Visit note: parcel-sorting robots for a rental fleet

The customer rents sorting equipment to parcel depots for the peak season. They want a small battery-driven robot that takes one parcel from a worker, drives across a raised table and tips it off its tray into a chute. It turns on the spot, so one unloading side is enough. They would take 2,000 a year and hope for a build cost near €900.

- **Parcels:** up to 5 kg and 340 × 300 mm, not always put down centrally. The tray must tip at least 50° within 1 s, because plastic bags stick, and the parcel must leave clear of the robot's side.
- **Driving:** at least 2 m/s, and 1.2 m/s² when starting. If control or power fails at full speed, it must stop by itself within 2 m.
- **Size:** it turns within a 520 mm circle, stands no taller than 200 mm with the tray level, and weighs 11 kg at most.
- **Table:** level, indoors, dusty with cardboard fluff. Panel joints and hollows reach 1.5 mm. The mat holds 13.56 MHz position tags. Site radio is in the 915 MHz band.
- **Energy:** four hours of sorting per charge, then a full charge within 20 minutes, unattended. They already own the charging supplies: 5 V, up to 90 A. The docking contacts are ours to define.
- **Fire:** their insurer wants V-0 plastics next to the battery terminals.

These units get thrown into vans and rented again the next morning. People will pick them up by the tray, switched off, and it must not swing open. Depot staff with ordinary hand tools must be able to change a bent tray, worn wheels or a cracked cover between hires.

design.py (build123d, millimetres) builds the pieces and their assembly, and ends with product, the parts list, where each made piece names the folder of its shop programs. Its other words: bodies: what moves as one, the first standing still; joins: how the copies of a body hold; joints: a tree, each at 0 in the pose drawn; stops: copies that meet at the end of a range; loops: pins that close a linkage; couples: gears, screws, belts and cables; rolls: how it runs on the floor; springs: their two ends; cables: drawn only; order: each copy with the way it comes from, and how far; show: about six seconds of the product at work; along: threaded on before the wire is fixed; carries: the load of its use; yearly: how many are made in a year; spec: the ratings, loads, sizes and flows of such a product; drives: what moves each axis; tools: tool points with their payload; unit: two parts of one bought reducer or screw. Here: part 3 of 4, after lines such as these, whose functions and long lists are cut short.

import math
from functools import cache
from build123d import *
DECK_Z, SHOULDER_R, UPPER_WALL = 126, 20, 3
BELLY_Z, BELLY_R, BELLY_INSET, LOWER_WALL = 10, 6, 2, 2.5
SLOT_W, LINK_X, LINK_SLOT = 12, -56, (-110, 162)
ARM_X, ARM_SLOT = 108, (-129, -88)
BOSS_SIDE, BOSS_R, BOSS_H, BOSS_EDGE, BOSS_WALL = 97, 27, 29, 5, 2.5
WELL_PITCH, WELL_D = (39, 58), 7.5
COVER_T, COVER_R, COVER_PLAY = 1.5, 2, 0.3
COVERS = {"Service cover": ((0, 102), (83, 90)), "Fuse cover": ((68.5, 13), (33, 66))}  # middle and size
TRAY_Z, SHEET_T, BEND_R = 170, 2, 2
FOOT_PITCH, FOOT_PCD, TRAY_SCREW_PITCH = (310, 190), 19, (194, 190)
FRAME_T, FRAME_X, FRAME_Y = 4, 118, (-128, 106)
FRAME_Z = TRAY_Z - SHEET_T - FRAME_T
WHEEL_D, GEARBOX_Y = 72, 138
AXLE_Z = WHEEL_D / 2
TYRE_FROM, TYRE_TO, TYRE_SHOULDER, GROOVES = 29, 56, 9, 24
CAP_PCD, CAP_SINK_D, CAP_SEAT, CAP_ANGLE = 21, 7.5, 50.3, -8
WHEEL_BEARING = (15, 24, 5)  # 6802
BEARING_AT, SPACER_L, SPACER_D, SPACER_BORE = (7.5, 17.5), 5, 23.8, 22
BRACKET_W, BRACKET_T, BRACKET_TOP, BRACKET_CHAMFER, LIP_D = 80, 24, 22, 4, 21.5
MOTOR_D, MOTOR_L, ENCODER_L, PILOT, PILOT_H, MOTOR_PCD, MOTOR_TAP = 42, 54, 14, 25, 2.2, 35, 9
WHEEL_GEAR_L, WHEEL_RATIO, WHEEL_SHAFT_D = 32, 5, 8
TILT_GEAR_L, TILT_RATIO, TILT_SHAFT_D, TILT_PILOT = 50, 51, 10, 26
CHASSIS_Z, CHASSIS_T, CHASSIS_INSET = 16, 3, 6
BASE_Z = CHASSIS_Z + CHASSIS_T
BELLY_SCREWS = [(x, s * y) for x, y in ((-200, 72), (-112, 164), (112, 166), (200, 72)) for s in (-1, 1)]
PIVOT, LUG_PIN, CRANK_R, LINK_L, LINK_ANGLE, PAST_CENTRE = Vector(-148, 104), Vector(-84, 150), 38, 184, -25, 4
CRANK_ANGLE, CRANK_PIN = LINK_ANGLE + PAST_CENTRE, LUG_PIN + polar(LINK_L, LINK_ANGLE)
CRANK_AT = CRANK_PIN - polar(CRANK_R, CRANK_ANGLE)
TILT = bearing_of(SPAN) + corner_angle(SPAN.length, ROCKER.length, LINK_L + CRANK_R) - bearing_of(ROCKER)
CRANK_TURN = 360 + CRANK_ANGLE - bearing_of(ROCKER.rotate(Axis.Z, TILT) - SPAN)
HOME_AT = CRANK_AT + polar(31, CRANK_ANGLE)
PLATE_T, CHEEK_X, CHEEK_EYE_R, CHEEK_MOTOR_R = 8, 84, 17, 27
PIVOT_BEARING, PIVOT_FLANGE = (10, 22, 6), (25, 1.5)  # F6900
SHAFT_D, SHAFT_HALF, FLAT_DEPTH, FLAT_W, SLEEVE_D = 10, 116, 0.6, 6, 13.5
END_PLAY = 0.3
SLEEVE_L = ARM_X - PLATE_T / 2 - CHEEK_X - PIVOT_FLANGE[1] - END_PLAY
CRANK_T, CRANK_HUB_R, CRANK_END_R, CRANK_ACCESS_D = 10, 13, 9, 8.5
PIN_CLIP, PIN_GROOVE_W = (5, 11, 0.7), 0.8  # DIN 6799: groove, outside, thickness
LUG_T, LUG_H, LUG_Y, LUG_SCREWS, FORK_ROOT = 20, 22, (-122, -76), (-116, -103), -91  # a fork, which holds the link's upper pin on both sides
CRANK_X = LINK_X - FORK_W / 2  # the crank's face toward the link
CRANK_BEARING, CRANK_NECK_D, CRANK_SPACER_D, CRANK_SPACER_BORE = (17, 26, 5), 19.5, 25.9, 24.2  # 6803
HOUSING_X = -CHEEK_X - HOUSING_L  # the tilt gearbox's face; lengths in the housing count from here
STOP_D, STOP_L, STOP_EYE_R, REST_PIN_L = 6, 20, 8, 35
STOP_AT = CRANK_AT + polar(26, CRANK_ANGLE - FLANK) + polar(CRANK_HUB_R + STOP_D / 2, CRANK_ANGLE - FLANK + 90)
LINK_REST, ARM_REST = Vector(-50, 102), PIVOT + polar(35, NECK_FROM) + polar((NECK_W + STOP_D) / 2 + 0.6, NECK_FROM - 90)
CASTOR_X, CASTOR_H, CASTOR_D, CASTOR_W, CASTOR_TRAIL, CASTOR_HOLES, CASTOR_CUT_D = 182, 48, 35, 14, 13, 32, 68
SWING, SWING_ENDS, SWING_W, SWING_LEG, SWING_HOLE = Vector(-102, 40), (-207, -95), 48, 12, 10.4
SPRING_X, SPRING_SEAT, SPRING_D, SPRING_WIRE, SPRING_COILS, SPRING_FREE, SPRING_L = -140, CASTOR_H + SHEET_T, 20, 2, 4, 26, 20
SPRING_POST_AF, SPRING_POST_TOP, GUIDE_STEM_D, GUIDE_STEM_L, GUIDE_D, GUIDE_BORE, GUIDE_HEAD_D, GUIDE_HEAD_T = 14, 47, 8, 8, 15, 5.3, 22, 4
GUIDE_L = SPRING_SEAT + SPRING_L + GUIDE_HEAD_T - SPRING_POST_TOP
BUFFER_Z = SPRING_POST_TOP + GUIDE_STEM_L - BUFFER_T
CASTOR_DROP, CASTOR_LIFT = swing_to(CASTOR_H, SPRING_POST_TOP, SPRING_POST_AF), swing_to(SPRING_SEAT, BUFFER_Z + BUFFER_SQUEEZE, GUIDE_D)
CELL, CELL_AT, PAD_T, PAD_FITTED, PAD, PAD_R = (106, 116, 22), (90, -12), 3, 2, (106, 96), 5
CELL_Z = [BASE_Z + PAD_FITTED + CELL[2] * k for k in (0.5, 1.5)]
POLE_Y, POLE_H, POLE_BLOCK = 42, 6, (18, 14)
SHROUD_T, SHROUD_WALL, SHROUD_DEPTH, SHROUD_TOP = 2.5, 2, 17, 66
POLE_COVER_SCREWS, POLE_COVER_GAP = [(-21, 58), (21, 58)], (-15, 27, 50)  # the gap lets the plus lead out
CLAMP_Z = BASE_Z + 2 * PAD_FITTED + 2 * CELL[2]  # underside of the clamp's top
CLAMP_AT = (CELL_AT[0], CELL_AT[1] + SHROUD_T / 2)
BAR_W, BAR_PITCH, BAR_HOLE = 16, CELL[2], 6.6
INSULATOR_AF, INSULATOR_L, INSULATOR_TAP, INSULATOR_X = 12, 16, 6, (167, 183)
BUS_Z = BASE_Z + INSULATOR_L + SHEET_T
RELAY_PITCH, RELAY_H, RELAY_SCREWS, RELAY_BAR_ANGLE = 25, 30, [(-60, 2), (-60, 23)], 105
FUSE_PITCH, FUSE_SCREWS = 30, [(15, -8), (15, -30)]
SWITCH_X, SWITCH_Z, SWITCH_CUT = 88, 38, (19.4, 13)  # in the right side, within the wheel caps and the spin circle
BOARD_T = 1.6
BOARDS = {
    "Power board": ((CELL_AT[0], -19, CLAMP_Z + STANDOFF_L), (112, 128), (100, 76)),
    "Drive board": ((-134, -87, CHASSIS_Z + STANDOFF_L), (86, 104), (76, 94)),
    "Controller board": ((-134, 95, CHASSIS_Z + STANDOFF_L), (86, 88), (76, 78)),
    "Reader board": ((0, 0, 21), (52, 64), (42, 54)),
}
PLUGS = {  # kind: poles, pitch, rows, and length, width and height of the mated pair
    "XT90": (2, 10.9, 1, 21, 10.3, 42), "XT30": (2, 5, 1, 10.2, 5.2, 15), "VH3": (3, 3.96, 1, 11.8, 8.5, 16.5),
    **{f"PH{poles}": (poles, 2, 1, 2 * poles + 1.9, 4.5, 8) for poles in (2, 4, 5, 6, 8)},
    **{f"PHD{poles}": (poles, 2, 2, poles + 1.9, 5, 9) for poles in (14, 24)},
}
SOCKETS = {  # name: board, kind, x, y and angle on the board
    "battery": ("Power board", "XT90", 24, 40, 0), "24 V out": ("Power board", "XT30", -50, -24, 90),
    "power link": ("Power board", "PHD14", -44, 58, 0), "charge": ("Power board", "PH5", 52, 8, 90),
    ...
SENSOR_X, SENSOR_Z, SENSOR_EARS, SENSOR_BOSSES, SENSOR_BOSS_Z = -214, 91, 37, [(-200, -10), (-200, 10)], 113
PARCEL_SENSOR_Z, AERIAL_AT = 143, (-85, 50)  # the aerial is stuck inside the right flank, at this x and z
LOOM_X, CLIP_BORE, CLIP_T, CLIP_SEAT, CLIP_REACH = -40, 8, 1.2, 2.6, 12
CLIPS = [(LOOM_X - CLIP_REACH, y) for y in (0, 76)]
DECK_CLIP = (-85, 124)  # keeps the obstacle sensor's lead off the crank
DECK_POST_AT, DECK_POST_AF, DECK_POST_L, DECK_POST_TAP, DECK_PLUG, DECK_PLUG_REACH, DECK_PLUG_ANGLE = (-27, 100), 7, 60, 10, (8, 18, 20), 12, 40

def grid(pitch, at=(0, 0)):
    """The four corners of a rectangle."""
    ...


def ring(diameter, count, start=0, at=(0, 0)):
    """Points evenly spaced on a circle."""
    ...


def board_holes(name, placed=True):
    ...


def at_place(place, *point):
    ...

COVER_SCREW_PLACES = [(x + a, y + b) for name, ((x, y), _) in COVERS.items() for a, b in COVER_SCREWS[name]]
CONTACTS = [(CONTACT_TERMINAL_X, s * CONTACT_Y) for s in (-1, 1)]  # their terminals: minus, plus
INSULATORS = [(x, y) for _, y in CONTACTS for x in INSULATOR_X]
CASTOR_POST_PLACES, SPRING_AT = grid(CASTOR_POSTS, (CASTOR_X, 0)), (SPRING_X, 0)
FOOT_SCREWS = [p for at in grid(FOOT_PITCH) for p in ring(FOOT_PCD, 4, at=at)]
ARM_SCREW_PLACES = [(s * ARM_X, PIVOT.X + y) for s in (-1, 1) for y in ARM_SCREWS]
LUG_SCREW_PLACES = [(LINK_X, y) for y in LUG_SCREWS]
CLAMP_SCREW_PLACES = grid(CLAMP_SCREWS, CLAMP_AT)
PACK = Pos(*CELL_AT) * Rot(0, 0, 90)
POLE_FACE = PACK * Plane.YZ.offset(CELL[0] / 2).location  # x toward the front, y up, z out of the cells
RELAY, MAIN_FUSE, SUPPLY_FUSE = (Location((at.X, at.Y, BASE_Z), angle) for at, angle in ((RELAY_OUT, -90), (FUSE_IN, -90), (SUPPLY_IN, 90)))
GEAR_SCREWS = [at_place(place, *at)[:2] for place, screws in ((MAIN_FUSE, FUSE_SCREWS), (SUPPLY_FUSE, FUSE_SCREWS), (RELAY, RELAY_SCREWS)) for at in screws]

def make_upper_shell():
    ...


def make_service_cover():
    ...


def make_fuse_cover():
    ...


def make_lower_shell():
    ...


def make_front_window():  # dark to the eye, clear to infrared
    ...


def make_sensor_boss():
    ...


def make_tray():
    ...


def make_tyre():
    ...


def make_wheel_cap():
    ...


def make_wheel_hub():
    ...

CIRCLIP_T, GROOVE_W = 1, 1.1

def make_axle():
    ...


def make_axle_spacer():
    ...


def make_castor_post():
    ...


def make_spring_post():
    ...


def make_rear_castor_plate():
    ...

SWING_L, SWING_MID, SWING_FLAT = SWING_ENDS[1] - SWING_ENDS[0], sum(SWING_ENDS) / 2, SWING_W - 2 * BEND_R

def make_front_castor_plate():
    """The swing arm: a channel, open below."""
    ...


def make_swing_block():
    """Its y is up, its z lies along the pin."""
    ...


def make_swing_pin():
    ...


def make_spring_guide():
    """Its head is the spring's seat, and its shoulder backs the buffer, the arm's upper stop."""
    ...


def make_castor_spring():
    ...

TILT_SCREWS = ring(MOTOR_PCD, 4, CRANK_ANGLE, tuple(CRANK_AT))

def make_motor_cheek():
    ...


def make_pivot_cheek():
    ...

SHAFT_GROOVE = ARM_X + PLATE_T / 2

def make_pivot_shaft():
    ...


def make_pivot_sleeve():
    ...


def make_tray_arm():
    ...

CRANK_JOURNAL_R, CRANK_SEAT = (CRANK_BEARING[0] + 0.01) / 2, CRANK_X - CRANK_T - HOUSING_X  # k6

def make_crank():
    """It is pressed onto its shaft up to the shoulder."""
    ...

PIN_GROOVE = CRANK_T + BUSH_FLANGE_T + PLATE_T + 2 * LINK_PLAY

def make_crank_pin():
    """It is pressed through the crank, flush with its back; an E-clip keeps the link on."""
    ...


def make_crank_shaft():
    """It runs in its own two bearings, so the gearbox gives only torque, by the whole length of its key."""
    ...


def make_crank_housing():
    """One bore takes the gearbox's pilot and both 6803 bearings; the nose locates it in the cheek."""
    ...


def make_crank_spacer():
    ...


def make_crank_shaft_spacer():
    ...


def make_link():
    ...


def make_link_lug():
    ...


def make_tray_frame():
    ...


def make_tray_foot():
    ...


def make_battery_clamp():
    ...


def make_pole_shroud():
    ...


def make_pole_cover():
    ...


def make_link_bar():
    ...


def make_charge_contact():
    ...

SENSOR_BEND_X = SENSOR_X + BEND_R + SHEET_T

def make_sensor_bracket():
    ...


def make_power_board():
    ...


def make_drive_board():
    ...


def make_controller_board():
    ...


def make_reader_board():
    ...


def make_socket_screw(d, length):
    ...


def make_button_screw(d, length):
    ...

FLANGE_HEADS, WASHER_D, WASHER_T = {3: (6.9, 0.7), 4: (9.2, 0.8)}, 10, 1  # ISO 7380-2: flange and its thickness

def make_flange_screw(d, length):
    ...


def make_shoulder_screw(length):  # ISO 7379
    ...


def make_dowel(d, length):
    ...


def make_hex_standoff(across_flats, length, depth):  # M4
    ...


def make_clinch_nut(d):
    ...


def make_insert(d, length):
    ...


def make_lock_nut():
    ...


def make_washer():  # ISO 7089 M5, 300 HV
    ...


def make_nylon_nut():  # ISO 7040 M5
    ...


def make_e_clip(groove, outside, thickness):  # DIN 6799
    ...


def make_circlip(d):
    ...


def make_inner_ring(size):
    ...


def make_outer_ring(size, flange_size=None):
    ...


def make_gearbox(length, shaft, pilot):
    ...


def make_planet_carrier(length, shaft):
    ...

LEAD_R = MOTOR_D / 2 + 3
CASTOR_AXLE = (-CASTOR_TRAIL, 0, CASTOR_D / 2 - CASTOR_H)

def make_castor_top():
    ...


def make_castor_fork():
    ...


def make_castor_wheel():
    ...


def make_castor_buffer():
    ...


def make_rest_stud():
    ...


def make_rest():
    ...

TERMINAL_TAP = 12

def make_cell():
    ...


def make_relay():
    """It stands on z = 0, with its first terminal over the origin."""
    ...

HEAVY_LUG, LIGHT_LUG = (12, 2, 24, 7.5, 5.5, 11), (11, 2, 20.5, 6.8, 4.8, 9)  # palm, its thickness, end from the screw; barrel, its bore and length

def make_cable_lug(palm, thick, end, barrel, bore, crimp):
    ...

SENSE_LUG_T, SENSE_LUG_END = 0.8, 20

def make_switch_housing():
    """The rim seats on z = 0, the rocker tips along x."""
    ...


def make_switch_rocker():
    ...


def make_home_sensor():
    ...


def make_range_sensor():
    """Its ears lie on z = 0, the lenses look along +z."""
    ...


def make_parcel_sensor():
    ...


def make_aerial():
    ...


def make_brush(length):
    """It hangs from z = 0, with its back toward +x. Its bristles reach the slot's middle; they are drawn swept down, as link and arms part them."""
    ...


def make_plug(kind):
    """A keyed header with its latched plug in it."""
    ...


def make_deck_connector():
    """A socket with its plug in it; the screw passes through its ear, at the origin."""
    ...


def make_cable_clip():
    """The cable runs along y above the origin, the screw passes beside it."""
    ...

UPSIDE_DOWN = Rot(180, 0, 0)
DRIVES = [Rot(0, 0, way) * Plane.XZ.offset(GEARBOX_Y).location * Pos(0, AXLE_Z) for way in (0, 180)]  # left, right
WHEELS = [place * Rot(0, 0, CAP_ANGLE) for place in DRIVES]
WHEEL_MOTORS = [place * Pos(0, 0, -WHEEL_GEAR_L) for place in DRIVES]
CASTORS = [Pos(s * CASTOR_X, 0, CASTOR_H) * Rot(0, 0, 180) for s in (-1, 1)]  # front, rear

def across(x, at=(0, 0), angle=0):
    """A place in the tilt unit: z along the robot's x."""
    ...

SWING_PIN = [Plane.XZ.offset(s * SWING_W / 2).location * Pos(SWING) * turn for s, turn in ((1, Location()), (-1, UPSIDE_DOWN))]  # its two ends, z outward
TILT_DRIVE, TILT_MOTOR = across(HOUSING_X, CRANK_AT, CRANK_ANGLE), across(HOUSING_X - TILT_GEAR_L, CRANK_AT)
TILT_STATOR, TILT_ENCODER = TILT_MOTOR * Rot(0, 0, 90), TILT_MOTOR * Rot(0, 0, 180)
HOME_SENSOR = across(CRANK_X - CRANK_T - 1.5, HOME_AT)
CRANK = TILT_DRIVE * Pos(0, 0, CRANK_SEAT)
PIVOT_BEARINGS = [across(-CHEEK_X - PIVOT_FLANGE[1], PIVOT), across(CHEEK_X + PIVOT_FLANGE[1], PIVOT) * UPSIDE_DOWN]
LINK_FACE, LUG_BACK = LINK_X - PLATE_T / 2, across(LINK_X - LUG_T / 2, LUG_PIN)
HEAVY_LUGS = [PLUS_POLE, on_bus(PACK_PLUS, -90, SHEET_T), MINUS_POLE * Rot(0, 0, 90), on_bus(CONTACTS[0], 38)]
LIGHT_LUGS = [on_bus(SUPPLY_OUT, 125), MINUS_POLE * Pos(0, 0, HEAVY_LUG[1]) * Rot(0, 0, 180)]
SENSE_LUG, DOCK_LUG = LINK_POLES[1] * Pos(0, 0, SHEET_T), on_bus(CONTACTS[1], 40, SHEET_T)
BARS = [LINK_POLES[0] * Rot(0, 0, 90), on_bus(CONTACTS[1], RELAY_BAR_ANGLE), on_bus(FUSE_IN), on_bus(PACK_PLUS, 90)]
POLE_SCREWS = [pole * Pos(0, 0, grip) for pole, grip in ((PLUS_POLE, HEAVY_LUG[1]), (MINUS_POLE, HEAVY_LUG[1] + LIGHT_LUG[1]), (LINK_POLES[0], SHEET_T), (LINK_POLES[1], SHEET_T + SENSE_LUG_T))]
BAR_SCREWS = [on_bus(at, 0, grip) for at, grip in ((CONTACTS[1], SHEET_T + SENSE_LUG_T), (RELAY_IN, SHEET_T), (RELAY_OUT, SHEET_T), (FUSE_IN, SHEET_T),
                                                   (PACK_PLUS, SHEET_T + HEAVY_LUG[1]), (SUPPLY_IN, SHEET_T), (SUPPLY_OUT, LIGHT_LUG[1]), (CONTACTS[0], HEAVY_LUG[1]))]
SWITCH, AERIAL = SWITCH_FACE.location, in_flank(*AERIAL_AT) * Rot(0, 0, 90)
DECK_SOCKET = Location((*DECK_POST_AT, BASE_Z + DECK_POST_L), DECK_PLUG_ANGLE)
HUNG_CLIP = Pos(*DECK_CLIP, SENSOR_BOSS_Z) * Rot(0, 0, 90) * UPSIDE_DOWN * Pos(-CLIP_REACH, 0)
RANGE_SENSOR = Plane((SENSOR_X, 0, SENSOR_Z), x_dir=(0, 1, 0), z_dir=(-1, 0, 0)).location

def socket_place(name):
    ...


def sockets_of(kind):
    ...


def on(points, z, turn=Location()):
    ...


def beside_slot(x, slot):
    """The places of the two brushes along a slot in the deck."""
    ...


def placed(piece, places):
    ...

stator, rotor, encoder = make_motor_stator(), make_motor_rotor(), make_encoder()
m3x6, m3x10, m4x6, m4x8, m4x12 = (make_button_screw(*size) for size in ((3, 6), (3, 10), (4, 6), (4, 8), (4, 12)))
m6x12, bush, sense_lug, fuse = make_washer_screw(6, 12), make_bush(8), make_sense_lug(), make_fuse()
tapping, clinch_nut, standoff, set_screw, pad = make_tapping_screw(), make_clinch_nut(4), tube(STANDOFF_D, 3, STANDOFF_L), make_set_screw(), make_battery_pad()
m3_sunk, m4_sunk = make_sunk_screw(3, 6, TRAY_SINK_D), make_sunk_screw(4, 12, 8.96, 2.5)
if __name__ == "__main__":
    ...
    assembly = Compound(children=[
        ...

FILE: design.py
        *placed(make_axle_spacer(), [w * Pos(0, 0, BEARING_AT[1] - SPACER_L) for w in WHEELS]),  # Axle spacer
        *placed(make_axle(), WHEELS),  # Axle
        *placed(make_circlip(WHEEL_BEARING[0]), [w * Pos(0, 0, BEARING_AT[0] - CIRCLIP_T) for w in WHEELS]),  # Axle circlip
        *placed(make_gearbox(WHEEL_GEAR_L, WHEEL_SHAFT_D, PILOT), DRIVES),  # Wheel gearbox
        *placed(make_planet_carrier(WHEEL_GEAR_L, WHEEL_SHAFT_D), WHEELS),  # Wheel planet carrier
        *placed(stator, WHEEL_MOTORS),  # Wheel motor stator
        *placed(rotor, WHEEL_MOTORS),  # Wheel motor rotor
        *placed(encoder, WHEEL_MOTORS),  # Wheel encoder
        *placed(make_socket_screw(4, 30), [d * Pos(x, y, BRACKET_T) for d in DRIVES for x, y in ring(MOTOR_PCD, 4, 45)]),  # Wheel motor screw
        *placed(make_wheel_hub(), WHEELS),  # Wheel hub
        *placed(make_tyre(), WHEELS),  # Tyre
        *placed(make_wheel_cap(), WHEELS),  # Wheel cap
        *placed(make_socket_screw(3, 16), [w * Pos(x, y, CAP_SEAT) for w in WHEELS for x, y in ring(CAP_PCD, 3)]),  # Cap screw
        # castors
        *placed(make_castor_post(), on(CASTOR_POST_PLACES, BASE_Z)),  # Castor post
        Location((*SPRING_AT, BASE_Z), 30) * make_spring_post(),  # Spring post-1
        *placed(make_button_screw(5, 12), on([*CASTOR_POST_PLACES, SPRING_AT], CHASSIS_Z, UPSIDE_DOWN) + on(CASTOR_POST_PLACES, CASTOR_H + FRAME_T)),  # Castor post screw
        CASTORS[1] * make_rear_castor_plate(),  # Rear castor plate-1
        Pos(SWING_MID, 0, CASTOR_H) * make_front_castor_plate(),  # Front castor plate-1
        *placed(clinch_nut, on(grid((CASTOR_HOLES, CASTOR_HOLES), (-CASTOR_X, 0)), SPRING_SEAT)),  # Castor nut
        Location((SWING.X, 0, BASE_Z), (90, 0, 0)) * make_swing_block(),  # Swing block-1
        *placed(bush, [end * Pos(0, 0, -1 - END_PLAY) for end in SWING_PIN]),  # Guide bush
        SWING_PIN[0] * UPSIDE_DOWN * make_swing_pin(),  # Swing pin-1
        *placed(m3x10, [end * Pos(0, 0, SHEET_T) for end in SWING_PIN]),  # Swing pin screw
        Pos(*SPRING_AT, SPRING_SEAT) * make_castor_spring(),  # Castor spring-1
        Pos(*SPRING_AT, SPRING_POST_TOP) * make_spring_guide(),  # Spring guide-1
        Pos(*SPRING_AT, BUFFER_Z) * make_castor_buffer(),  # Castor buffer-1
        Pos(*SPRING_AT, SPRING_POST_TOP + GUIDE_L) * make_button_screw(5, 35),  # Guide screw-1
        *placed(make_castor_top(), CASTORS),  # Castor top
        *placed(make_castor_fork(), CASTORS),  # Castor fork
        *placed(make_castor_wheel(), CASTORS),  # Castor wheel
        *placed(m4x6, [c * p for c in CASTORS for p in on(grid((CASTOR_HOLES, CASTOR_HOLES)), -2, UPSIDE_DOWN)]),  # Castor screw
        # tilt unit
        across(-CHEEK_X) * make_motor_cheek(),  # Motor cheek-1
        across(CHEEK_X - PLATE_T) * make_pivot_cheek(),  # Pivot cheek-1
        *placed(make_outer_ring(PIVOT_BEARING, PIVOT_FLANGE), PIVOT_BEARINGS),  # Pivot bearing outer ring
        *placed(make_inner_ring(PIVOT_BEARING), PIVOT_BEARINGS),  # Pivot bearing inner ring
        across(0, PIVOT) * make_pivot_shaft(),  # Pivot shaft-1
        *placed(make_pivot_sleeve(), [b * Pos(0, 0, -SLEEVE_L) for b in PIVOT_BEARINGS]),  # Pivot sleeve
        *placed(make_tray_arm(), [across(s * ARM_X - PLATE_T / 2, PIVOT) for s in (-1, 1)]),  # Tray arm
        *placed(set_screw, [Pos(s * ARM_X, PIVOT.X, PIVOT.Y + SHAFT_D / 2 - FLAT_DEPTH + 8) for s in (-1, 1)]),  # Arm set screw
        *placed(make_circlip(SHAFT_D), [across(x, PIVOT) for x in (-SHAFT_GROOVE - CIRCLIP_T, SHAFT_GROOVE)]),  # Pivot circlip
        across(-CHEEK_X, STOP_AT) * make_dowel(STOP_D, STOP_L),  # Stop pin-1

        *placed(make_dowel(STOP_D, REST_PIN_L), [across(-CHEEK_X, LINK_REST), across(CHEEK_X - PLATE_T, ARM_REST)]),  # Rest pin
        TILT_DRIVE * make_crank_housing(),  # Crank housing-1
        *placed(make_outer_ring(CRANK_BEARING), [TILT_DRIVE * Pos(0, 0, z) for z in BEARING_AT]),  # Crank bearing outer ring
        *placed(make_inner_ring(CRANK_BEARING), [TILT_DRIVE * Pos(0, 0, z) for z in BEARING_AT]),  # Crank bearing inner ring
        *placed(make_crank_spacer(), [TILT_DRIVE * Pos(0, 0, z - SPACER_L) for z in BEARING_AT]),  # Crank spacer
        TILT_DRIVE * Pos(0, 0, BEARING_AT[1] - SPACER_L) * make_crank_shaft_spacer(),  # Crank shaft spacer-1
        TILT_DRIVE * make_crank_shaft(),  # Crank shaft-1
        TILT_DRIVE * Pos(0, 0, BEARING_AT[0] - CIRCLIP_T) * make_circlip(CRANK_BEARING[0]),  # Crank circlip-1
        TILT_DRIVE * Rot(0, 0, 45) * make_gearbox(TILT_GEAR_L, TILT_SHAFT_D, TILT_PILOT),  # Tilt gearbox-1
        TILT_DRIVE * make_planet_carrier(TILT_GEAR_L, TILT_SHAFT_D),  # Tilt planet carrier-1
        TILT_STATOR * stator,  # Tilt motor stator-1
        TILT_MOTOR * rotor,  # Tilt motor rotor-1
        TILT_ENCODER * encoder,  # Tilt encoder-1
        *placed(make_button_screw(4, 30), [across(PLATE_T - CHEEK_X, at) for at in TILT_SCREWS]),  # Tilt motor screw
        CRANK * make_crank(),  # Crank-1
        CRANK * Location((FLAT_DEPTH - CRANK_JOURNAL_R - 8, 0, CRANK_T / 2), (0, -90, 0)) * set_screw,  # Crank set screw-1
        across(LINK_FACE, LUG_PIN, LINK_ANGLE) * make_link(),  # Link-1
        *placed(bush, [across(LINK_FACE, CRANK_PIN) * UPSIDE_DOWN, across(LINK_FACE + PLATE_T, LUG_PIN)]),  # Link bush
        CRANK * Pos(CRANK_R, 0) * make_crank_pin(),  # Crank pin-1
        across(CRANK_X - CRANK_T + PIN_GROOVE + PIN_GROOVE_W - PIN_CLIP[2], CRANK_PIN, -90) * make_e_clip(*PIN_CLIP),  # Crank pin clip-1
        HOME_SENSOR * make_home_sensor(),  # Home sensor-1
        across(-CHEEK_X, HOME_AT, CRANK_ANGLE + 30) * UPSIDE_DOWN * make_lock_nut(),  # Sensor nut-1
        # tray
        Pos(0, 0, FRAME_Z) * make_tray_frame(),  # Tray frame-1
        across(LINK_X) * make_link_lug(),  # Link lug-1
        LUG_BACK * make_shoulder_screw(LUG_T),  # Link pin-1
        LUG_BACK * UPSIDE_DOWN * make_washer(),  # Link pin washer-1
        LUG_BACK * UPSIDE_DOWN * Pos(0, 0, WASHER_T) * make_nylon_nut(),  # Link pin nut-1
        *placed(m4_sunk, on(ARM_SCREW_PLACES + LUG_SCREW_PLACES, FRAME_Z + FRAME_T - 0.02)),  # Frame screw
        Pos(0, 0, TRAY_Z - SHEET_T) * make_tray(),  # Tray-1
        *placed(make_tray_foot(), on(grid(FOOT_PITCH), TRAY_Z - SHEET_T)),  # Tray foot
        *placed(m3_sunk, on(FOOT_SCREWS + grid(TRAY_SCREW_PITCH), TRAY_Z)),  # Tray screw
        # battery and charge path
        *placed(pad, [Pos(*CELL_AT, z - (PAD_T - PAD_FITTED) / 2) for z in (BASE_Z, CLAMP_Z - PAD_FITTED)]),  # Battery pad
        *placed(make_cell(), [PACK * Pos(0, 0, z) for z in CELL_Z]),  # Cell
        POLE_FACE * make_pole_shroud(),  # Pole shroud-1
        POLE_FACE * Pos(0, 0, SHROUD_DEPTH) * make_pole_cover(),  # Pole cover-1
        *placed(tapping, [POLE_FACE * p for p in on(POLE_COVER_SCREWS, SHROUD_DEPTH + COVER_T)]),  # Pole cover screw
        Pos(*CLAMP_AT, CLAMP_Z) * make_battery_clamp(),  # Battery clamp-1
        *placed(m4x8, on(CLAMP_SCREW_PLACES, BASE_Z + SHEET_T) + on(GEAR_SCREWS, BASE_Z + 3) + on(CLIPS, BASE_Z + CLIP_SEAT)),  # Chassis screw
        RELAY * make_relay(),  # Charge relay-1
        MAIN_FUSE * fuse,  # Main fuse-1
        SUPPLY_FUSE * fuse,  # Supply fuse-1
        *placed(make_hex_standoff(INSULATOR_AF, INSULATOR_L, INSULATOR_TAP), on(INSULATORS, BASE_Z)),  # Insulator
        *placed(m4x8, on(INSULATORS, CHASSIS_Z, UPSIDE_DOWN)),  # Insulator screw
        *placed(make_charge_contact(), on(CONTACTS, BUS_Z - SHEET_T)),  # Charge contact
        *placed(make_clinch_nut(6), on(CONTACTS, BUS_Z - SHEET_T, UPSIDE_DOWN)),  # Contact nut
        *placed(m4x6, on(INSULATORS, BUS_Z)),  # Contact screw
        *placed(make_link_bar(), [b * Pos(BAR_PITCH / 2, 0) for b in BARS]),  # Link bar
        *placed(make_cable_lug(*HEAVY_LUG), HEAVY_LUGS),  # Charge lug
        *placed(make_cable_lug(*LIGHT_LUG), LIGHT_LUGS),  # Supply lug
        SENSE_LUG * sense_lug,  # Cell thermistor-1
        DOCK_LUG * sense_lug,  # Dock lug-1
        *placed(m6x12, POLE_SCREWS),  # Pole screw
        *placed(m6x12, BAR_SCREWS),  # Terminal screw
        # boards and harness
        Pos(*BOARDS["Power board"][0]) * make_power_board(),  # Power board-1
        Pos(*BOARDS["Drive board"][0]) * make_drive_board(),  # Drive board-1
        Pos(*BOARDS["Controller board"][0]) * make_controller_board(),  # Controller board-1
        Pos(*BOARDS["Reader board"][0]) * make_reader_board(),  # Reader board-1
        *placed(m3x6, [p for b in ("Drive board", "Controller board", "Power board") for p in on(board_holes(b), BOARDS[b][0][2] + BOARD_T)]),  # Board screw
        *placed(tapping, on(board_holes("Reader board"), BOARDS["Reader board"][0][2] + BOARD_T)),  # Reader screw
        *placed(make_plug("XT90"), map(socket_place, sockets_of("XT90"))),  # XT90 connector
        *placed(make_plug("XT30"), map(socket_place, sockets_of("XT30"))),  # XT30 connector
        *placed(make_plug("VH3"), map(socket_place, sockets_of("VH3"))),  # VH3 connector
        *placed(make_plug("PH2"), map(socket_place, sockets_of("PH2"))),  # PH2 connector
        *placed(make_plug("PH4"), map(socket_place, sockets_of("PH4"))),  # PH4 connector
        *placed(make_plug("PH5"), map(socket_place, sockets_of("PH5"))),  # PH5 connector
        *placed(make_plug("PH6"), map(socket_place, sockets_of("PH6"))),  # PH6 connector
        *placed(make_plug("PH8"), map(socket_place, sockets_of("PH8"))),  # PH8 connector
        *placed(make_plug("PHD14"), map(socket_place, sockets_of("PHD14"))),  # PHD14 connector
        *placed(make_plug("PHD24"), map(socket_place, sockets_of("PHD24"))),  # PHD24 connector
        Pos(*DECK_POST_AT, BASE_Z) * make_hex_standoff(DECK_POST_AF, DECK_POST_L, DECK_POST_TAP),  # Connector post-1
        DECK_SOCKET * make_deck_connector(),  # Deck connector-1
        *placed(m4x8, [Pos(*DECK_POST_AT, CHASSIS_Z) * UPSIDE_DOWN, DECK_SOCKET * Pos(0, 0, 2)]),  # Connector screw
        *placed(make_cable_clip(), on(CLIPS, BASE_Z, Rot(0, 0, 180) * Pos(-CLIP_REACH, 0)) + [HUNG_CLIP]),  # Cable clip
        # shells
        Location() * make_lower_shell(),  # Lower shell-1
        *placed(make_flange_screw(4, 8), on(BELLY_SCREWS, CHASSIS_Z - LOWER_WALL, UPSIDE_DOWN)),  # Belly screw
        SWITCH * make_switch_housing(),  # Switch housing-1
        SWITCH * make_switch_rocker(),  # Switch rocker-1
        Location() * make_upper_shell(),  # Upper shell-1
        Location() * make_front_window(),  # Front window-1
        *placed(make_brush(LINK_SLOT[1] - LINK_SLOT[0]), beside_slot(LINK_X, LINK_SLOT)),  # Long brush
        *placed(make_brush(ARM_SLOT[1] - ARM_SLOT[0]), beside_slot(-ARM_X, ARM_SLOT) + beside_slot(ARM_X, ARM_SLOT)),  # Short brush
        *placed(make_insert(4, 8), on(grid(FOOT_PITCH), DECK_Z)),  # Rest insert
        *placed(make_rest_stud(), on(grid(FOOT_PITCH), DECK_Z, UPSIDE_DOWN)),  # Rest stud
        *placed(make_rest(), on(grid(FOOT_PITCH), DECK_Z, UPSIDE_DOWN)),  # Tray rest
        Pos(*COVERS["Service cover"][0], DECK_Z - COVER_T) * make_service_cover(),  # Service cover-1
        Pos(*COVERS["Fuse cover"][0], DECK_Z - COVER_T) * make_fuse_cover(),  # Fuse cover-1
        *placed(tapping, on(COVER_SCREW_PLACES, DECK_Z)),  # Cover screw
        Pos(0, 0, DECK_Z) * make_sensor_boss(),  # Sensor boss-1
        *placed(tapping, on(grid(WELL_PITCH), DECK_Z + BOSS_WALL)),  # Boss screw
        Pos(0, 0, PARCEL_SENSOR_Z) * make_parcel_sensor(),  # Parcel sensor-1
        *placed(tapping, on([(s * SENSOR_EARS / 2, 0) for s in (-1, 1)], PARCEL_SENSOR_Z - 2, UPSIDE_DOWN)),  # Parcel sensor screw
        Pos(SENSOR_BEND_X, 0, SENSOR_BOSS_Z - SHEET_T) * make_sensor_bracket(),  # Sensor bracket-1
        *placed(tapping, on(SENSOR_BOSSES, SENSOR_BOSS_Z - SHEET_T, UPSIDE_DOWN)),  # Sensor bracket screw
        *placed(make_clinch_nut(3), [RANGE_SENSOR * Pos(s * SENSOR_EARS / 2, 0, -SHEET_T) * UPSIDE_DOWN for s in (-1, 1)]),  # Bracket nut
        RANGE_SENSOR * make_range_sensor(),  # Obstacle sensor-1
        *placed(m3x6, [RANGE_SENSOR * Pos(s * SENSOR_EARS / 2, 0, 2) for s in (-1, 1)]),  # Obstacle sensor screw
        AERIAL * make_aerial(),  # Aerial-1
        Pos(*DECK_CLIP, SENSOR_BOSS_Z - CLIP_SEAT) * UPSIDE_DOWN * tapping,  # Clip screw-1
    ])


# ---------------------------------------------------------------- product

PX, NX, PY, NY, UP, DOWN = [1, 0, 0], [-1, 0, 0], [0, 1, 0], [0, -1, 0], [0, 0, 1], [0, 0, -1]


def copies(name, last, first=1):
    return [f"{name}-{k}" for k in range(first, last + 1)]


def put(names, way=None, travel=30):
    step = {"put": [names] if isinstance(names, str) else names}
    return {**step, "from": way, "travel": travel} if way else step


def made(name, material, finish):
    return {name: {"folder": name.lower().replace(" ", "_"), "material": material, "finish": finish}}


def bought(name, what, finish=None, grams=None, material=None, threads=None):
    words = {"bought": what, "finish": finish, "grams": grams, "material": material, "threads": threads}
    return {name: {key: value for key, value in words.items() if value}}


def thread(d, pitch, start, end, male=False):
    return {"male": male, "d": d, "pitch": pitch, "from": list(start), "to": list(end)}


def jst(series, poles):
    return bought(f"{series}{poles} connector", f"JST {series} header with plug, {poles} poles, 2 A", "white plastic", poles / 10, "PA6 and brass")


def end_taps(length, depth):
    return [thread(4, 0.7, (0, 0, 0), (0, 0, depth)), thread(4, 0.7, (0, 0, length), (0, 0, length - depth))]


def shank(d, pitch, length):
    return [thread(d, pitch, (0, 0, 0), (0, 0, -length), True)]


def gearmotor(name, what, case_grams, carrier_grams):
    holes = [thread(4, 0.7, (x, y, 0), (x, y, -MOTOR_TAP)) for x, y in ring(MOTOR_PCD, 4, 45)]
    return (bought(f"{name} gearbox", what, "steel", case_grams, "steel", holes) | bought(f"{name} planet carrier", what, "steel", carrier_grams, "steel")
            | bought(f"{name} motor stator", what, "black paint", 310, "aluminium, silicon steel and copper") | bought(f"{name} motor rotor", what, "nickel", 90, "steel with neodymium magnets")
            | bought(f"{name} encoder", what, "dark grey plastic", 20, "PA6 cap over the sensor board"))


def gearmotor_copies(name, k):
    return [f"{name} {part}-{k}" for part in ("gearbox", "planet carrier", "motor stator", "motor rotor", "encoder")]


def plug_copy(name):
    kind = SOCKETS[name][1]
    return f"{kind} connector-{sockets_of(kind).index(name) + 1}"


def board_group(board):
    plugs = [plug_copy(name) for name, socket in SOCKETS.items() if socket[0] == board]
    return {"group": board, "steps": [put(f"{board}-1"), put(plugs, UP)]}


def bearing_copies(name, n):
    return [f"{name} bearing outer ring-{n}", f"{name} bearing inner ring-{n}"]


def drive_group(k, out, inward):  # the axle is pressed in against a sleeve on the inboard bearing's inner ring
    return {"group": f"drive {k}", "steps": [
        put(f"Drive bracket-{k}"), put(copies("Dowel", 2 * k, 2 * k - 1), DOWN),
        put(bearing_copies("Wheel", 2 * k), inward), put(f"Bearing spacer-{2 * k}", inward), put(f"Axle spacer-{k}", inward), put(bearing_copies("Wheel", 2 * k - 1), inward),
        put(f"Axle-{k}", out), put(f"Axle circlip-{k}", inward), put(f"Bearing spacer-{2 * k - 1}", inward),
        put(gearmotor_copies("Wheel", k), inward), put(copies("Wheel motor screw", 4 * k, 4 * k - 3), out, 40)]}


def wheel_steps(k, out):  # the tyre is cured onto the hub, not pushed on
    return [{"group": f"wheel {k}", "steps": [put(f"Wheel hub-{k}"), put(f"Tyre-{k}", out)]}, put(f"@wheel {k}", out, 40), put(f"Wheel cap-{k}", out), put(copies("Cap screw", 3 * k, 3 * k - 2), out)]


def castor_copies(k):
    return [f"Castor top-{k}", f"Castor fork-{k}", f"Castor wheel-{k}"]


def hinge(name, on_body, moves, at, axis, **more):
    return {"name": name, "type": "hinge", "on": on_body, "moves": moves, "at": list(at), "axis": axis, **more}


def end_at(place, point, way):
    """A cable's end on a piece: the point, and the way the cable leaves it."""
    start = Vector(at_place(place, *point))
    return start, Vector(at_place(place, *(Vector(point) + Vector(way)))) - start


def plug_end(name, along=0):
    return end_at(socket_place(name), (along, 0, PLUGS[SOCKETS[name][1]][5]), UP)


def lug_end(place, lug):
    return end_at(place, (lug[2], 0, lug[3] / 2), PX)


def sense_end(place):
    return end_at(place, (SENSE_LUG_END, 0, 2), PX)


def deck_end(along, height, way):
    return end_at(DECK_SOCKET, (DECK_PLUG_REACH, along, height), way)


def phase_end(motor):
    return end_at(motor, (0, LEAD_R, 6 - MOTOR_L), PY)


def encoder_end(motor):
    return end_at(motor, (0, LEAD_R, -MOTOR_L - ENCODER_L / 2), PY)


def cable(d, colour, start, lead_out, corners, lead_in, end):
    """Straight runs from corner to corner, with round bends; it leaves and enters its ends straight for so far."""
    path = [start[0], start[0] + start[1] * lead_out, *map(Vector, corners), end[0] + end[1] * lead_in, end[0]]
    through = [start]
    for before, corner, after in zip(path, path[1:], path[2:]):
        u, v = (corner - before).normalized(), (after - corner).normalized()
        half, r = math.radians(u.get_angle(v)) / 2, CABLE_BEND * d
        if half > 0.05:
            middle = corner + (v - u).normalized() * r * (1 / math.cos(half) - 1)
            through += [(corner - u * r * math.tan(half), u), (middle, (u + v).normalized()), (corner + v * r * math.tan(half), v)]
    return {"d": d, "finish": f"{colour} rubber", "through": [["frame", list(at), list(way)] for at, way in [*through, (end[0], -end[1])]]}


CABLE_BEND, LOOM_Z, HUNG_AT = 3.5, BASE_Z + CLIP_T + CLIP_BORE / 2, at_place(HUNG_CLIP, 0, 0, CLIP_T + CLIP_BORE / 2)
ALUMINIUM, SHEET_ALUMINIUM = "aluminium 6061-T6", "aluminium 5052-H32"
YELLOW, BLACK_SCREW = "#eab00e plastic", "blackened steel"
WHEEL_UNIT = "brushless servo gearmotor 42 mm, 24 V 60 W 3300 rpm, planetary gearbox 5:1, 0.78 N m, keyed 8 mm shaft, absolute magnetic encoder 4096 counts with A, B and PWM angle outputs"
TILT_UNIT = "brushless servo gearmotor 42 mm, 24 V 60 W 3000 rpm, planetary gearbox 51:1, 7 N m, keyed 10 mm shaft for 250 N side load, absolute magnetic encoder 4096 counts with A, B and PWM angle outputs"
CASTOR_UNIT = "swivel castor, top plate 42 x 42, 35 x 14 polyurethane, 48 high, 20 kg, wheel on two sealed ball bearings, for 3 m/s"
SWITCH_UNIT = "rectangular rocker switch 21 x 15, cut-out 19.2 x 13, 1-pole, 6 A"
REST_UNIT = "rubber foot with stud 15 x 15, M4 x 13, 9 kg"
BUSH_UNIT, TERMINAL_UNIT = "flanged plain bush 6 x 8 x 8, flange 12, steel-backed PTFE", "button head screw M6x12 with captive conical spring washer, tinned"
SHOULDER_THREAD = [thread(5, 0.8, (0, 0, -2.4), (0, 0, -9.5), True)]
FUSE_THREADS = [thread(6, 1, (0, y, BUS_Z - BASE_Z), (0, y, 0)) for y in (0, -FUSE_PITCH)]
TRACK_Y = GEARBOX_Y + (TYRE_FROM + TYRE_TO - TYRE_SHOULDER) / 2
NUTS, CRANK_END = len(BELLY_SCREWS + CLAMP_SCREW_PLACES + GEAR_SCREWS + CLIPS), round(CRANK_TURN)
OUT_OF_WELL = [[0, SHROUD_DEPTH - POLE_H + 3, 0], [0, 0, 70]]

product = {
    "name": "Tilt-tray parcel sorting robot",
    "yearly": 2000,
    "pieces": (
        made("Upper shell", "PC-ABS V0", YELLOW) | made("Lower shell", "PC-ABS V0", "#17181a plastic") | made("Sensor boss", "PC-ABS V0", YELLOW) | made("Front window", "PC", "#15151a plastic")
        | made("Service cover", "PC V0", YELLOW) | made("Fuse cover", "PC V0", YELLOW)
        | made("Tray", SHEET_ALUMINIUM, "aluminium") | made("Tray frame", ALUMINIUM, "aluminium") | made("Tray foot", ALUMINIUM, "aluminium") | made("Tray arm", ALUMINIUM, "aluminium")
        | made("Link lug", ALUMINIUM, "aluminium") | made("Link", ALUMINIUM, "aluminium") | made("Crank", "steel C45", "zinc steel")
        | made("Motor cheek", ALUMINIUM, "aluminium") | made("Pivot cheek", ALUMINIUM, "aluminium") | made("Pivot shaft", "hardened shaft steel", "steel") | made("Pivot sleeve", ALUMINIUM, "aluminium")
        | made("Chassis plate", SHEET_ALUMINIUM, "aluminium") | made("Shell post", ALUMINIUM, "aluminium") | made("Castor post", ALUMINIUM, "aluminium")
        | made("Front castor plate", SHEET_ALUMINIUM, "aluminium") | made("Rear castor plate", ALUMINIUM, "aluminium") | made("Castor spring", "spring steel", "steel")
        | made("Drive bracket", ALUMINIUM, "aluminium") | made("Axle", "steel C45", "blackened steel") | made("Bearing spacer", ALUMINIUM, "aluminium")
        | made("Wheel hub", ALUMINIUM, "aluminium") | made("Tyre", "rubber NR", "black rubber") | made("Wheel cap", ALUMINIUM, "aluminium")
        | made("Battery clamp", SHEET_ALUMINIUM, "aluminium") | made("Battery pad", "foam", "black foam") | made("Link bar", "copper", "tin") | made("Charge contact", "copper", "nickel")
        | made("Sensor bracket", SHEET_ALUMINIUM, "aluminium")
        | made("Power board", "FR4", "green") | made("Drive board", "FR4", "green") | made("Controller board", "FR4", "green") | made("Reader board", "FR4", "green")
        | made("Swing block", ALUMINIUM, "aluminium") | made("Swing pin", "stainless steel 303", "stainless steel") | made("Spring post", ALUMINIUM, "aluminium") | made("Spring guide", ALUMINIUM, "aluminium")
        | made("Crank housing", ALUMINIUM, "aluminium") | made("Crank shaft", "steel C45", "blackened steel") | made("Crank spacer", ALUMINIUM, "aluminium") | made("Crank shaft spacer", ALUMINIUM, "aluminium")
        | made("Axle spacer", ALUMINIUM, "aluminium") | made("Pole shroud", "PC-ABS V0", "#17181a plastic") | made("Pole cover", "PC V0", "#17181a plastic")
        | made("Crank pin", "hardened shaft steel", "steel")
        | gearmotor("Wheel", WHEEL_UNIT, 130, 90) | gearmotor("Tilt", TILT_UNIT, 190, 190)
        | bought("Wheel bearing outer ring", "BEARING 6802") | bought("Wheel bearing inner ring", "BEARING 6802")
        | bought("Crank bearing outer ring", "BEARING 6803") | bought("Crank bearing inner ring", "BEARING 6803")
        | bought("Crank circlip", "shaft circlip DIN 471 17 x 1, groove 16.2 x 1.1", "blackened spring steel", 0.8, "spring steel")
        | bought("Pivot bearing outer ring", "flanged ball bearing F6900-2RS 10 x 22 x 6", "steel", 8, "bearing steel") | bought("Pivot bearing inner ring", "flanged ball bearing F6900-2RS 10 x 22 x 6", "steel", 3, "bearing steel")
        | bought("Axle circlip", "shaft circlip DIN 471 15 x 1, groove 14.3 x 1.1", "blackened spring steel", 0.7, "spring steel")
        | bought("Pivot circlip", "shaft circlip DIN 471 10 x 1, groove 9.6 x 1.1", "blackened spring steel", 0.4, "spring steel")
        | bought("Link bush", BUSH_UNIT, "steel", 1.6, "steel with a PTFE lining") | bought("Guide bush", BUSH_UNIT, "steel", 1.6, "steel with a PTFE lining")
        | bought("Link pin", "shoulder screw 6 x 20, M5, ISO 7379, 12.9", BLACK_SCREW, 8.1, "alloy steel 12.9", SHOULDER_THREAD)
        | bought("Link pin washer", "ISO7089 M5") | bought("Link pin nut", "ISO7040 M5") | bought("Crank pin clip", "DIN6799 5")
        | bought("Castor top", CASTOR_UNIT, "zinc steel", 36, "zinc steel") | bought("Castor fork", CASTOR_UNIT, "zinc steel", 32, "zinc steel") | bought("Castor wheel", CASTOR_UNIT, "grey rubber", 14, "polyurethane on nylon")
        | bought("Castor buffer", "rubber washer 8 x 15 x 3, NBR 70 Shore A", "black rubber", 0.5, "rubber NBR")
        | bought("Rest stud", REST_UNIT, "zinc steel", 2.6, "zinc steel", [thread(4, 0.7, (0, 0, 0), (0, 0, 13), True)]) | bought("Tray rest", REST_UNIT, "black rubber", 2.4, "rubber")
        | bought("Cell", "lithium titanate prismatic cell 2.3 V 20 Ah, 116 x 106 x 22, sleeved, M6 poles", "#3c6fb4 plastic", 520, "aluminium can",
                 [thread(6, 1, (CELL[0] / 2 + POLE_H, s * POLE_Y, 0), (CELL[0] / 2 + POLE_H - TERMINAL_TAP, s * POLE_Y, 0)) for s in (-1, 1)])
        | bought("Charge relay", "power relay 120 A, normally open, coil 5 V 2 W, M6 terminals", "black plastic", 130, "PBT-GF30 and copper", [thread(6, 1, (0, y, BUS_Z - BASE_Z), (0, y, 0)) for y in (0, RELAY_PITCH)])
        | bought("Main fuse", "bolt-down fuse 125 A 32 V on its base, M6 terminals", "#b02820 plastic", 40, "PA6-GF30 and copper", FUSE_THREADS)
        | bought("Supply fuse", "bolt-down fuse 50 A 32 V on its base, M6 terminals", "#b02820 plastic", 40, "PA6-GF30 and copper", FUSE_THREADS)
        | bought("Insulator", "busbar standoff insulator M4 x 16, 12 across flats, with brass inserts", "#8a2a20 plastic", 5, "glass-filled polyester and brass", end_taps(INSULATOR_L, INSULATOR_TAP))
        | bought("Connector post", "hexagon standoff M4 x 60, female-female, 7 across flats, brass", "brass", 20, "brass", end_taps(DECK_POST_L, DECK_POST_TAP))
        | bought("Charge lug", "bare ring terminal 16 mm2, M6", "tin", 4.9, "copper, tinned") | bought("Supply lug", "bare ring terminal 10 mm2, M6", "tin", 3.6, "copper, tinned")
        | bought("Cell thermistor", "NTC thermistor 10 k in a ring lug M6, with a fused third lead for the lug's voltage", "tin", 1.5, "copper, tinned")
        | bought("Dock lug", "ring lug M6 with two leads: a feed with an in-line 3 A fuse, and a sense lead with 1 k in its sleeve", "tin", 1.5, "copper, tinned")
        | bought("Switch housing", SWITCH_UNIT, "black plastic", 2.8, "pa66") | bought("Switch rocker", SWITCH_UNIT, "black plastic", 0.9, "pa66")
        | bought("Home sensor", "Hall proximity sensor for steel, M8 x 1 x 30, 2 mm range, 3.8 to 24 V", "nickel", 12, "brass", [thread(8, 1, (0, 0, 0), (0, 0, -30), True)])
        | bought("Obstacle sensor", "infrared range sensor 0.1 to 1.5 m with switching output, 3 to 5.5 V 0.2 W", "black plastic", 5, "ABS") | bought("Parcel sensor", "diffuse infrared sensor 100 mm, 3 to 5.5 V 0.1 W", "black plastic", 5, "ABS")
        | bought("Aerial", "self-adhesive film antenna 902 to 928 MHz with U.FL lead", "black plastic", 2, "polyimide and copper")
        | bought("Long brush", "strip brush 272 long, nylon back 4 x 3.4, nylon bristles 6.5 mm", "black plastic", 5, "pa6")
        | bought("Short brush", "strip brush 41 long, nylon back 4 x 3.4, nylon bristles 6.5 mm", "black plastic", 0.8, "pa6")
        | bought("XT90 connector", "XT90PW right-angle board connector with plug, 2 poles, 45 A, 90 A for a minute", "yellow plastic", 15, "PA6 and brass")
        | bought("XT30 connector", "XT30 board connector with plug, 2 poles, 15 A", "yellow plastic", 2, "PA6 and brass") | bought("VH3 connector", "JST VH header with plug, 3 poles, 10 A", "white plastic", 1.6, "PA6 and brass")
        | jst("PH", 2) | jst("PH", 4) | jst("PH", 5) | jst("PH", 6) | jst("PH", 8) | jst("PHD", 14) | jst("PHD", 24)
        | bought("Deck connector", "latched wire-to-wire connector with screw ear, 6 poles, 3 A", "black plastic", 3, "PA6 and brass")
        | bought("Cable clip", "nylon P-clip 8 mm, 10 wide, M4, black", "black plastic", 0.8, "pa6")
        | bought("Clinch nut", "CLINCH M4") | bought("Bracket nut", "CLINCH M3") | bought("Standoff", "STANDOFF M3x10") | bought("Dowel", "ISO2338 4x8") | bought("Sensor nut", "ISO4035 M8x1")
        | bought("Castor nut", "CLINCH M4") | bought("Contact nut", "CLINCH M6") | bought("Rest insert", "INSERT M4x8") | bought("Stop pin", "ISO2338 6x20") | bought("Rest pin", "ISO2338 6x35")
        | bought("Shell screw", "button head flange screw ISO 7380-2 M3x10, with dry nylon patch", BLACK_SCREW, 0.8, "alloy steel 10.9", shank(3, 0.5, 10))
        | bought("Belly screw", "button head flange screw ISO 7380-2 M4x8, with dry nylon patch", "zinc steel", 1.5, "alloy steel 10.9", shank(4, 0.7, 8))
        | bought("Pole screw", TERMINAL_UNIT, "tin", 4.4, "alloy steel 10.9", shank(6, 1, 12 - WASHER_T)) | bought("Terminal screw", TERMINAL_UNIT, "tin", 4.4, "alloy steel 10.9", shank(6, 1, 12 - WASHER_T))
        | bought("Base screw", "ISO7380 M4x12") | bought("Post screw", "ISO7380 M3x10") | bought("Swing pin screw", "ISO7380 M3x10") | bought("Guide screw", "ISO7380 M5x35") | bought("Chassis screw", "ISO7380 M4x8")
        | bought("Wheel motor screw", "ISO4762 M4x30") | bought("Tilt motor screw", "ISO7380 M4x30") | bought("Cap screw", "ISO4762 M3x16", "stainless steel")
        | bought("Castor post screw", "ISO7380 M5x12") | bought("Castor screw", "ISO7380 M4x6") | bought("Arm set screw", "ISO4026 M4x8") | bought("Crank set screw", "ISO4026 M4x8")
        | bought("Frame screw", "ISO10642 M4x12") | bought("Insulator screw", "ISO7380 M4x8") | bought("Contact screw", "ISO7380 M4x6") | bought("Connector screw", "ISO7380 M4x8")
        | bought("Tray screw", "countersunk cross-recess screw JIS B1111 M3x6, with locking patch", "stainless steel", 0.4, "stainless steel 304", [thread(3, 0.5, (0, 0, -1.5), (0, 0, -6), True)])
        | bought("Board screw", "ISO7380 M3x6") | bought("Obstacle sensor screw", "ISO7380 M3x6")
        | bought("Pole cover screw", "TAPPING 2.9x9.5") | bought("Reader screw", "TAPPING 2.9x9.5") | bought("Boss screw", "TAPPING 2.9x9.5") | bought("Cover screw", "TAPPING 2.9x9.5") | bought("Parcel sensor screw", "TAPPING 2.9x9.5") | bought("Sensor bracket screw", "TAPPING 2.9x9.5") | bought("Clip screw", "TAPPING 2.9x9.5")
    ),
    "bodies": {
        "frame": ["Chassis plate-1"],
        **{f"{side} wheel": [f"{name}-{k}" for name in ("Axle", "Axle circlip", "Axle spacer", "Wheel planet carrier", "Wheel hub", "Tyre", "Wheel cap")] + copies("Wheel bearing inner ring", 2 * k, 2 * k - 1) + copies("Cap screw", 3 * k, 3 * k - 2) for k, side in ((1, "left"), (2, "right"))},
        "left rotor": ["Wheel motor rotor-1"], "right rotor": ["Wheel motor rotor-2"], "tilt rotor": ["Tilt motor rotor-1"],
        "crank": ["Crank-1", "Crank set screw-1", "Crank shaft-1", "Crank circlip-1", "Crank shaft spacer-1", *copies("Crank bearing inner ring", 2), "Tilt planet carrier-1", "Crank pin-1", "Crank pin clip-1"],
        "link": ["Link-1", *copies("Link bush", 2)],
        "tray": ["Tray-1", "Tray frame-1", "Link lug-1", "Link pin-1", "Link pin washer-1", "Link pin nut-1", "Pivot shaft-1", *copies("Tray foot", 4), *copies("Tray screw", 20), *copies("Frame screw", 6),
                 *(f"{name}-{k}" for name in ("Tray arm", "Arm set screw", "Pivot sleeve", "Pivot circlip", "Pivot bearing inner ring") for k in (1, 2))],
        "front castor carrier": ["Front castor plate-1", "Castor top-1", "Swing pin-1", *copies("Swing pin screw", 2), *copies("Castor nut", 4), *copies("Castor screw", 4)],
        "front fork": ["Castor fork-1"], "front castor wheel": ["Castor wheel-1"], "rear fork": ["Castor fork-2"], "rear castor wheel": ["Castor wheel-2"],
        "switch rocker": ["Switch rocker-1"],
    },

    # Screws that clamp only metal and carry no current go in with medium threadlocker, which has no join of its own here
    # None goes near plastic: the shells' flange screws lock by a dry patch and get 0.2 (M3) and 0.4 N m (M4), 12 MPa under the head; M6 terminals get 4 N m
    # The link pin's lock nut gets 2 N m, and draws its hardened washer against the pin's shoulder, steel on steel, so the fork is not squeezed
    "joins": [
        *([name, "Chassis plate-1", "press"] for name in copies("Clinch nut", NUTS) + copies("Standoff", 8)),
        *([f"Dowel-{2 * k + n}", piece, "press"] for k, piece in enumerate([*copies("Drive bracket", 2), "Motor cheek-1"]) for n in (1, 2)),
        ["Stop pin-1", "Motor cheek-1", "press"], ["Rest pin-1", "Motor cheek-1", "press"], ["Rest pin-2", "Pivot cheek-1", "press"],
        *([name, "Crank shaft-1", "press"] for name in ["Crank-1", *copies("Crank bearing inner ring", 2)]), ["Crank circlip-1", "Crank shaft-1", "snap"],
        *([name, "Front castor plate-1", "press"] for name in copies("Castor nut", 4)), *([f"Contact nut-{k}", f"Charge contact-{k}", "press"] for k in (1, 2)),
        *([name, "Battery clamp-1", "press"] for name in copies("Standoff", 12, 9)), *([name, "Sensor bracket-1", "press"] for name in copies("Bracket nut", 2)),
        *([f"Wheel bearing inner ring-{n}", f"Axle-{(n + 1) // 2}", "press"] for n in range(1, 5)),
        *([f"Axle circlip-{k}", f"Axle-{k}", "snap"] for k in (1, 2)), *([name, "Pivot shaft-1", "snap"] for name in copies("Pivot circlip", 2)),
        *([f"Tyre-{k}", f"Wheel hub-{k}", "overmould"] for k in (1, 2)),
        ["Pivot bearing outer ring-1", "Motor cheek-1", "press"], ["Pivot bearing outer ring-2", "Pivot cheek-1", "press"],
        *([name, "Pivot shaft-1", "press"] for name in copies("Pivot bearing inner ring", 2)),  # a push fit on the h6 shaft; balls and sleeve locate the ring
        *([name, "Link-1", "press"] for name in copies("Link bush", 2)), *([name, "Swing block-1", "press"] for name in copies("Guide bush", 2)),
        ["Crank pin-1", "Crank-1", "press"], ["Crank pin clip-1", "Crank pin-1", "snap"], ["Castor buffer-1", "Spring guide-1", "press"],
        *([name, "Upper shell-1", "press"] for name in copies("Rest insert", 4)),  # knurled, and sunk in hot
        ["Switch housing-1", "Lower shell-1", "snap"], ["Front window-1", "Upper shell-1", "glue"], ["Aerial-1", "Lower shell-1", "glue"],
        *([name, "Upper shell-1", "glue"] for name in copies("Long brush", 2) + copies("Short brush", 4)),
        ["Battery pad-1", "Chassis plate-1", "glue"], ["Battery pad-2", "Battery clamp-1", "glue"],
        *([plug_copy(name), f"{socket[0]}-1", "solder"] for name, socket in SOCKETS.items()),  # only the header is soldered; its plug pulls out
    ],
    "joints": [
        *(hinge(f"{side} {part}", "frame", f"{side} {part}", (0, s * y, AXLE_Z), NY) for s, side in ((-1, "left"), (1, "right")) for part, y in (("wheel", TRACK_Y), ("rotor", GEARBOX_Y - WHEEL_GEAR_L))),
        hinge("crank", "frame", "crank", (CRANK_X, CRANK_AT.X, CRANK_AT.Y), NX, range=[0, CRANK_END]),
        hinge("tilt rotor", "frame", "tilt rotor", (HOUSING_X - TILT_GEAR_L, CRANK_AT.X, CRANK_AT.Y), NX),
        hinge("link", "crank", "link", (LINK_X, CRANK_PIN.X, CRANK_PIN.Y), PX),
        hinge("tilt", "frame", "tray", (0, PIVOT.X, PIVOT.Y), PX, range=[-0.1, round(TILT, 1)]),  # over the dead centre the feet press 0.4 mm into their rests
        hinge("castor lift", "frame", "front castor carrier", (SWING.X, 0, SWING.Y), PY, range=[CASTOR_DROP, CASTOR_LIFT], lifted=True),
        hinge("front swivel", "front castor carrier", "front fork", (-CASTOR_X, 0, CASTOR_H), UP), hinge("rear swivel", "frame", "rear fork", (CASTOR_X, 0, CASTOR_H), UP),
        hinge("front roller", "front fork", "front castor wheel", at_place(CASTORS[0], *CASTOR_AXLE), NY), hinge("rear roller", "rear fork", "rear castor wheel", at_place(CASTORS[1], *CASTOR_AXLE), NY),
        hinge("power switch", "frame", "switch rocker", at_place(SWITCH, 0, 0, 1), list(end_at(SWITCH, (0, 0, 0), PY)[1]), range=[0, 20], holds_by=["Switch housing-1", "Switch rocker-1"]),
    ],
    "loops": [{"between": ["link", "tray"], "at": [LINK_X, LUG_PIN.X, LUG_PIN.Y], "axis": PX}],
    "stops": [{"joint": "castor lift", "at": CASTOR_DROP, "between": ["Front castor plate-1", "Spring post-1"]}, {"joint": "castor lift", "at": CASTOR_LIFT, "between": ["Front castor plate-1", "Castor buffer-1"]},
              {"joint": "crank", "at": 0, "between": ["Crank-1", "Stop pin-1"]}],
    "springs": [{"copy": "Castor spring-1", "from": ["front castor carrier", [*SPRING_AT, SPRING_SEAT]], "to": ["frame", [*SPRING_AT, SPRING_SEAT + SPRING_L]]}],
    "couples": [
        *({"follows": f"{side} rotor", "drive": f"{side} wheel", "ratio": WHEEL_RATIO, "between": [f"Wheel motor rotor-{k}", f"Wheel planet carrier-{k}"], "unit": True} for k, side in ((1, "left"), (2, "right"))),
        {"follows": "tilt rotor", "drive": "crank", "ratio": TILT_RATIO, "between": ["Tilt motor rotor-1", "Tilt planet carrier-1"], "unit": True},
    ],
    # The motors give 0.174 (wheels) and 0.19 N m (tilt); one planetary stage passes 90% of it, three pass 73%. Shut, the tray is locked over centre against the stop pin.
    # Its weight shuts it: on that stroke the controller brakes freely but drives with 1 N m at most, and opens again if the crank lags
    "drives": [
        *({"joint": f"{side} wheel", "by": [f"Wheel motor stator-{k}", f"Wheel motor rotor-{k}"], "rated": 0.78, "peak": 2, "speed": 3960, "brake": False} for k, side in ((1, "left"), (2, "right"))),
        {"joint": "crank", "by": ["Tilt motor stator-1", "Tilt motor rotor-1"], "rated": 7, "peak": 12, "speed": 350, "brake": False},
    ],
    "tools": [{"on": "Tray-1", "at": [0, 0, TRAY_Z], "payload_kg": 5}],
    "carries": [{"on": ["Tray-1"], "newtons": 50}],
    "rolls": {"along": NX, "wheels": [["left wheel", "Tyre-1"], ["right wheel", "Tyre-2"], ["front roller", "Castor wheel-1"], ["rear roller", "Castor wheel-2"]]},
    # Supply rails
    #   5 V 90 A charge: right blade - relay - 125 A fuse - plus pole; minus pole - left blade; copper bars and 16 mm2 cable, every joint metal on metal
    #   5 V 2 A from the dock: fused lug on the right blade - power board - relay coil and logic, so a flat robot wakes on the dock and closes its relay
    #     a transistor bars that feed from the pack, so the relay is the only way in; an amplifier across relay and fuse lets the coil go once no charge flows
    #   4.6 V, 40 A at the wheels' rating and 56 A at most: 50 A fuse at the tap - 10 mm2 leads - XT90 - main switch - a 30 A fuse for each converter
    #   24 V 8 A: two boost converters in parallel on the power board - 10 A fuse - XT30 and 1 mm2 leads - drive board; a chopper with a thermal fuse burns the braking energy above 26.3 V
    #   4.6 V 1 A: 1.5 A resetting fuse - cut-off under 3.6 V - rocker switch - power link - controller and sensors; the controller makes 3.3 V for itself, radio, encoders and reader
    #   switched off, or without a running controller, the main switch parts pack and drives, and a relay falls shut and puts 3.3 ohms in each phase of each motor
    #     that needs no supply and drags down to a standstill: from 2.5 m/s it takes 2.6 A and 0.9 N m a wheel, and stops the laden robot in 1.7 m
    # Loads and inputs
    #   three motors of 0.058 N m/A and 1 ohm: a three-phase bridge each on the drive board - VH3 - phase lead; each bridge reports its faults to the controller; no holding brakes, no fans
    #   rated, each takes 3.3 to 3.6 A and 78 W, so both wheels at full speed take 6.4 A of the rail; the 8 A peak is for starting, and both wheels get it up to 0.5 m/s
    #   the tray tips only while the wheels stand or cruise; the controller watches the rail and keeps the sum under 8 A
    #   three encoders with absolute angle for commutation, home sensor, reader board, aerial: a socket each on the controller
    #   obstacle and parcel sensors: one plug under the service cover - deck lead - controller
    #   charge relay's coil: two transistors in series on the power board, one switched by the controller, the other by the amplifier
    #   cell midpoint and thermistor: sense lead - power board - power link - controller, which watches the cells and bleeds the fuller one
    "cables": [
        cable(7, "red", lug_end(HEAVY_LUGS[0], HEAVY_LUG), 6, [], 26, lug_end(HEAVY_LUGS[1], HEAVY_LUG)),
        cable(7, "black", lug_end(HEAVY_LUGS[2], HEAVY_LUG), 28, [(188, -45, 104)], 26, lug_end(HEAVY_LUGS[3], HEAVY_LUG)),
        cable(6, "red", lug_end(LIGHT_LUGS[0], LIGHT_LUG), 23, [(75, 159, 86)], 65, plug_end("battery", 5.45)),
        cable(6, "black", lug_end(LIGHT_LUGS[1], LIGHT_LUG), 30, [(183, 112, 62), (108, 112, 66)], 12, plug_end("battery", -5.45)),
        cable(4, "red", plug_end("24 V out"), 17, [(15, -62, 106), (-30, -101, 62)], 19, plug_end("24 V in")),
        cable(5, "grey", plug_end("power link"), 21, [(20, 134, 96), (-70, 140, 57)], 20, plug_end("supply")),
        cable(2.5, "grey", plug_end("charge", -3), 12, [(168, -12, 96), (160, 60, 84)], 30, end_at(RELAY, (-42, 22, RELAY_H), UP)),
        cable(2.5, "red", plug_end("charge", 1), 12, [(158, 4, 94), (152, 30, 76), (176, 90, 70)], 12, sense_end(DOCK_LUG)),
        *(cable(1.6, "black", plug_end("switch", along), rise, [(148 + along, 62, 89 + rise), (SWITCH_X + tab, 155, 90 + rise)], 9, end_at(SWITCH, (tab, 0, -20), DOWN)) for along, tab, rise in ((-1, 0, 11), (1, 7, 7))),
        cable(2.5, "grey", plug_end("cell sense"), 10, [(18, 46, 96)], 10, sense_end(SENSE_LUG)),
        cable(5, "black", phase_end(WHEEL_MOTORS[0]), 19, [(-104, -51, 79)], 35, plug_end("left motor")),
        cable(5, "black", phase_end(WHEEL_MOTORS[1]), 19, [(-26, -36, 79), (-118, -40, 79)], 35, plug_end("right motor")),
        cable(5, "black", phase_end(TILT_STATOR), 25, [], 40, plug_end("tilt motor")),
        cable(3, "grey", encoder_end(WHEEL_MOTORS[0]), 11, [(LOOM_X - 2, -45, 71), (LOOM_X - 2, -35, LOOM_Z - 1.2), (LOOM_X - 2, 97, LOOM_Z - 1.2), (-72, 99, 47)], 11.4, plug_end("left encoder")),
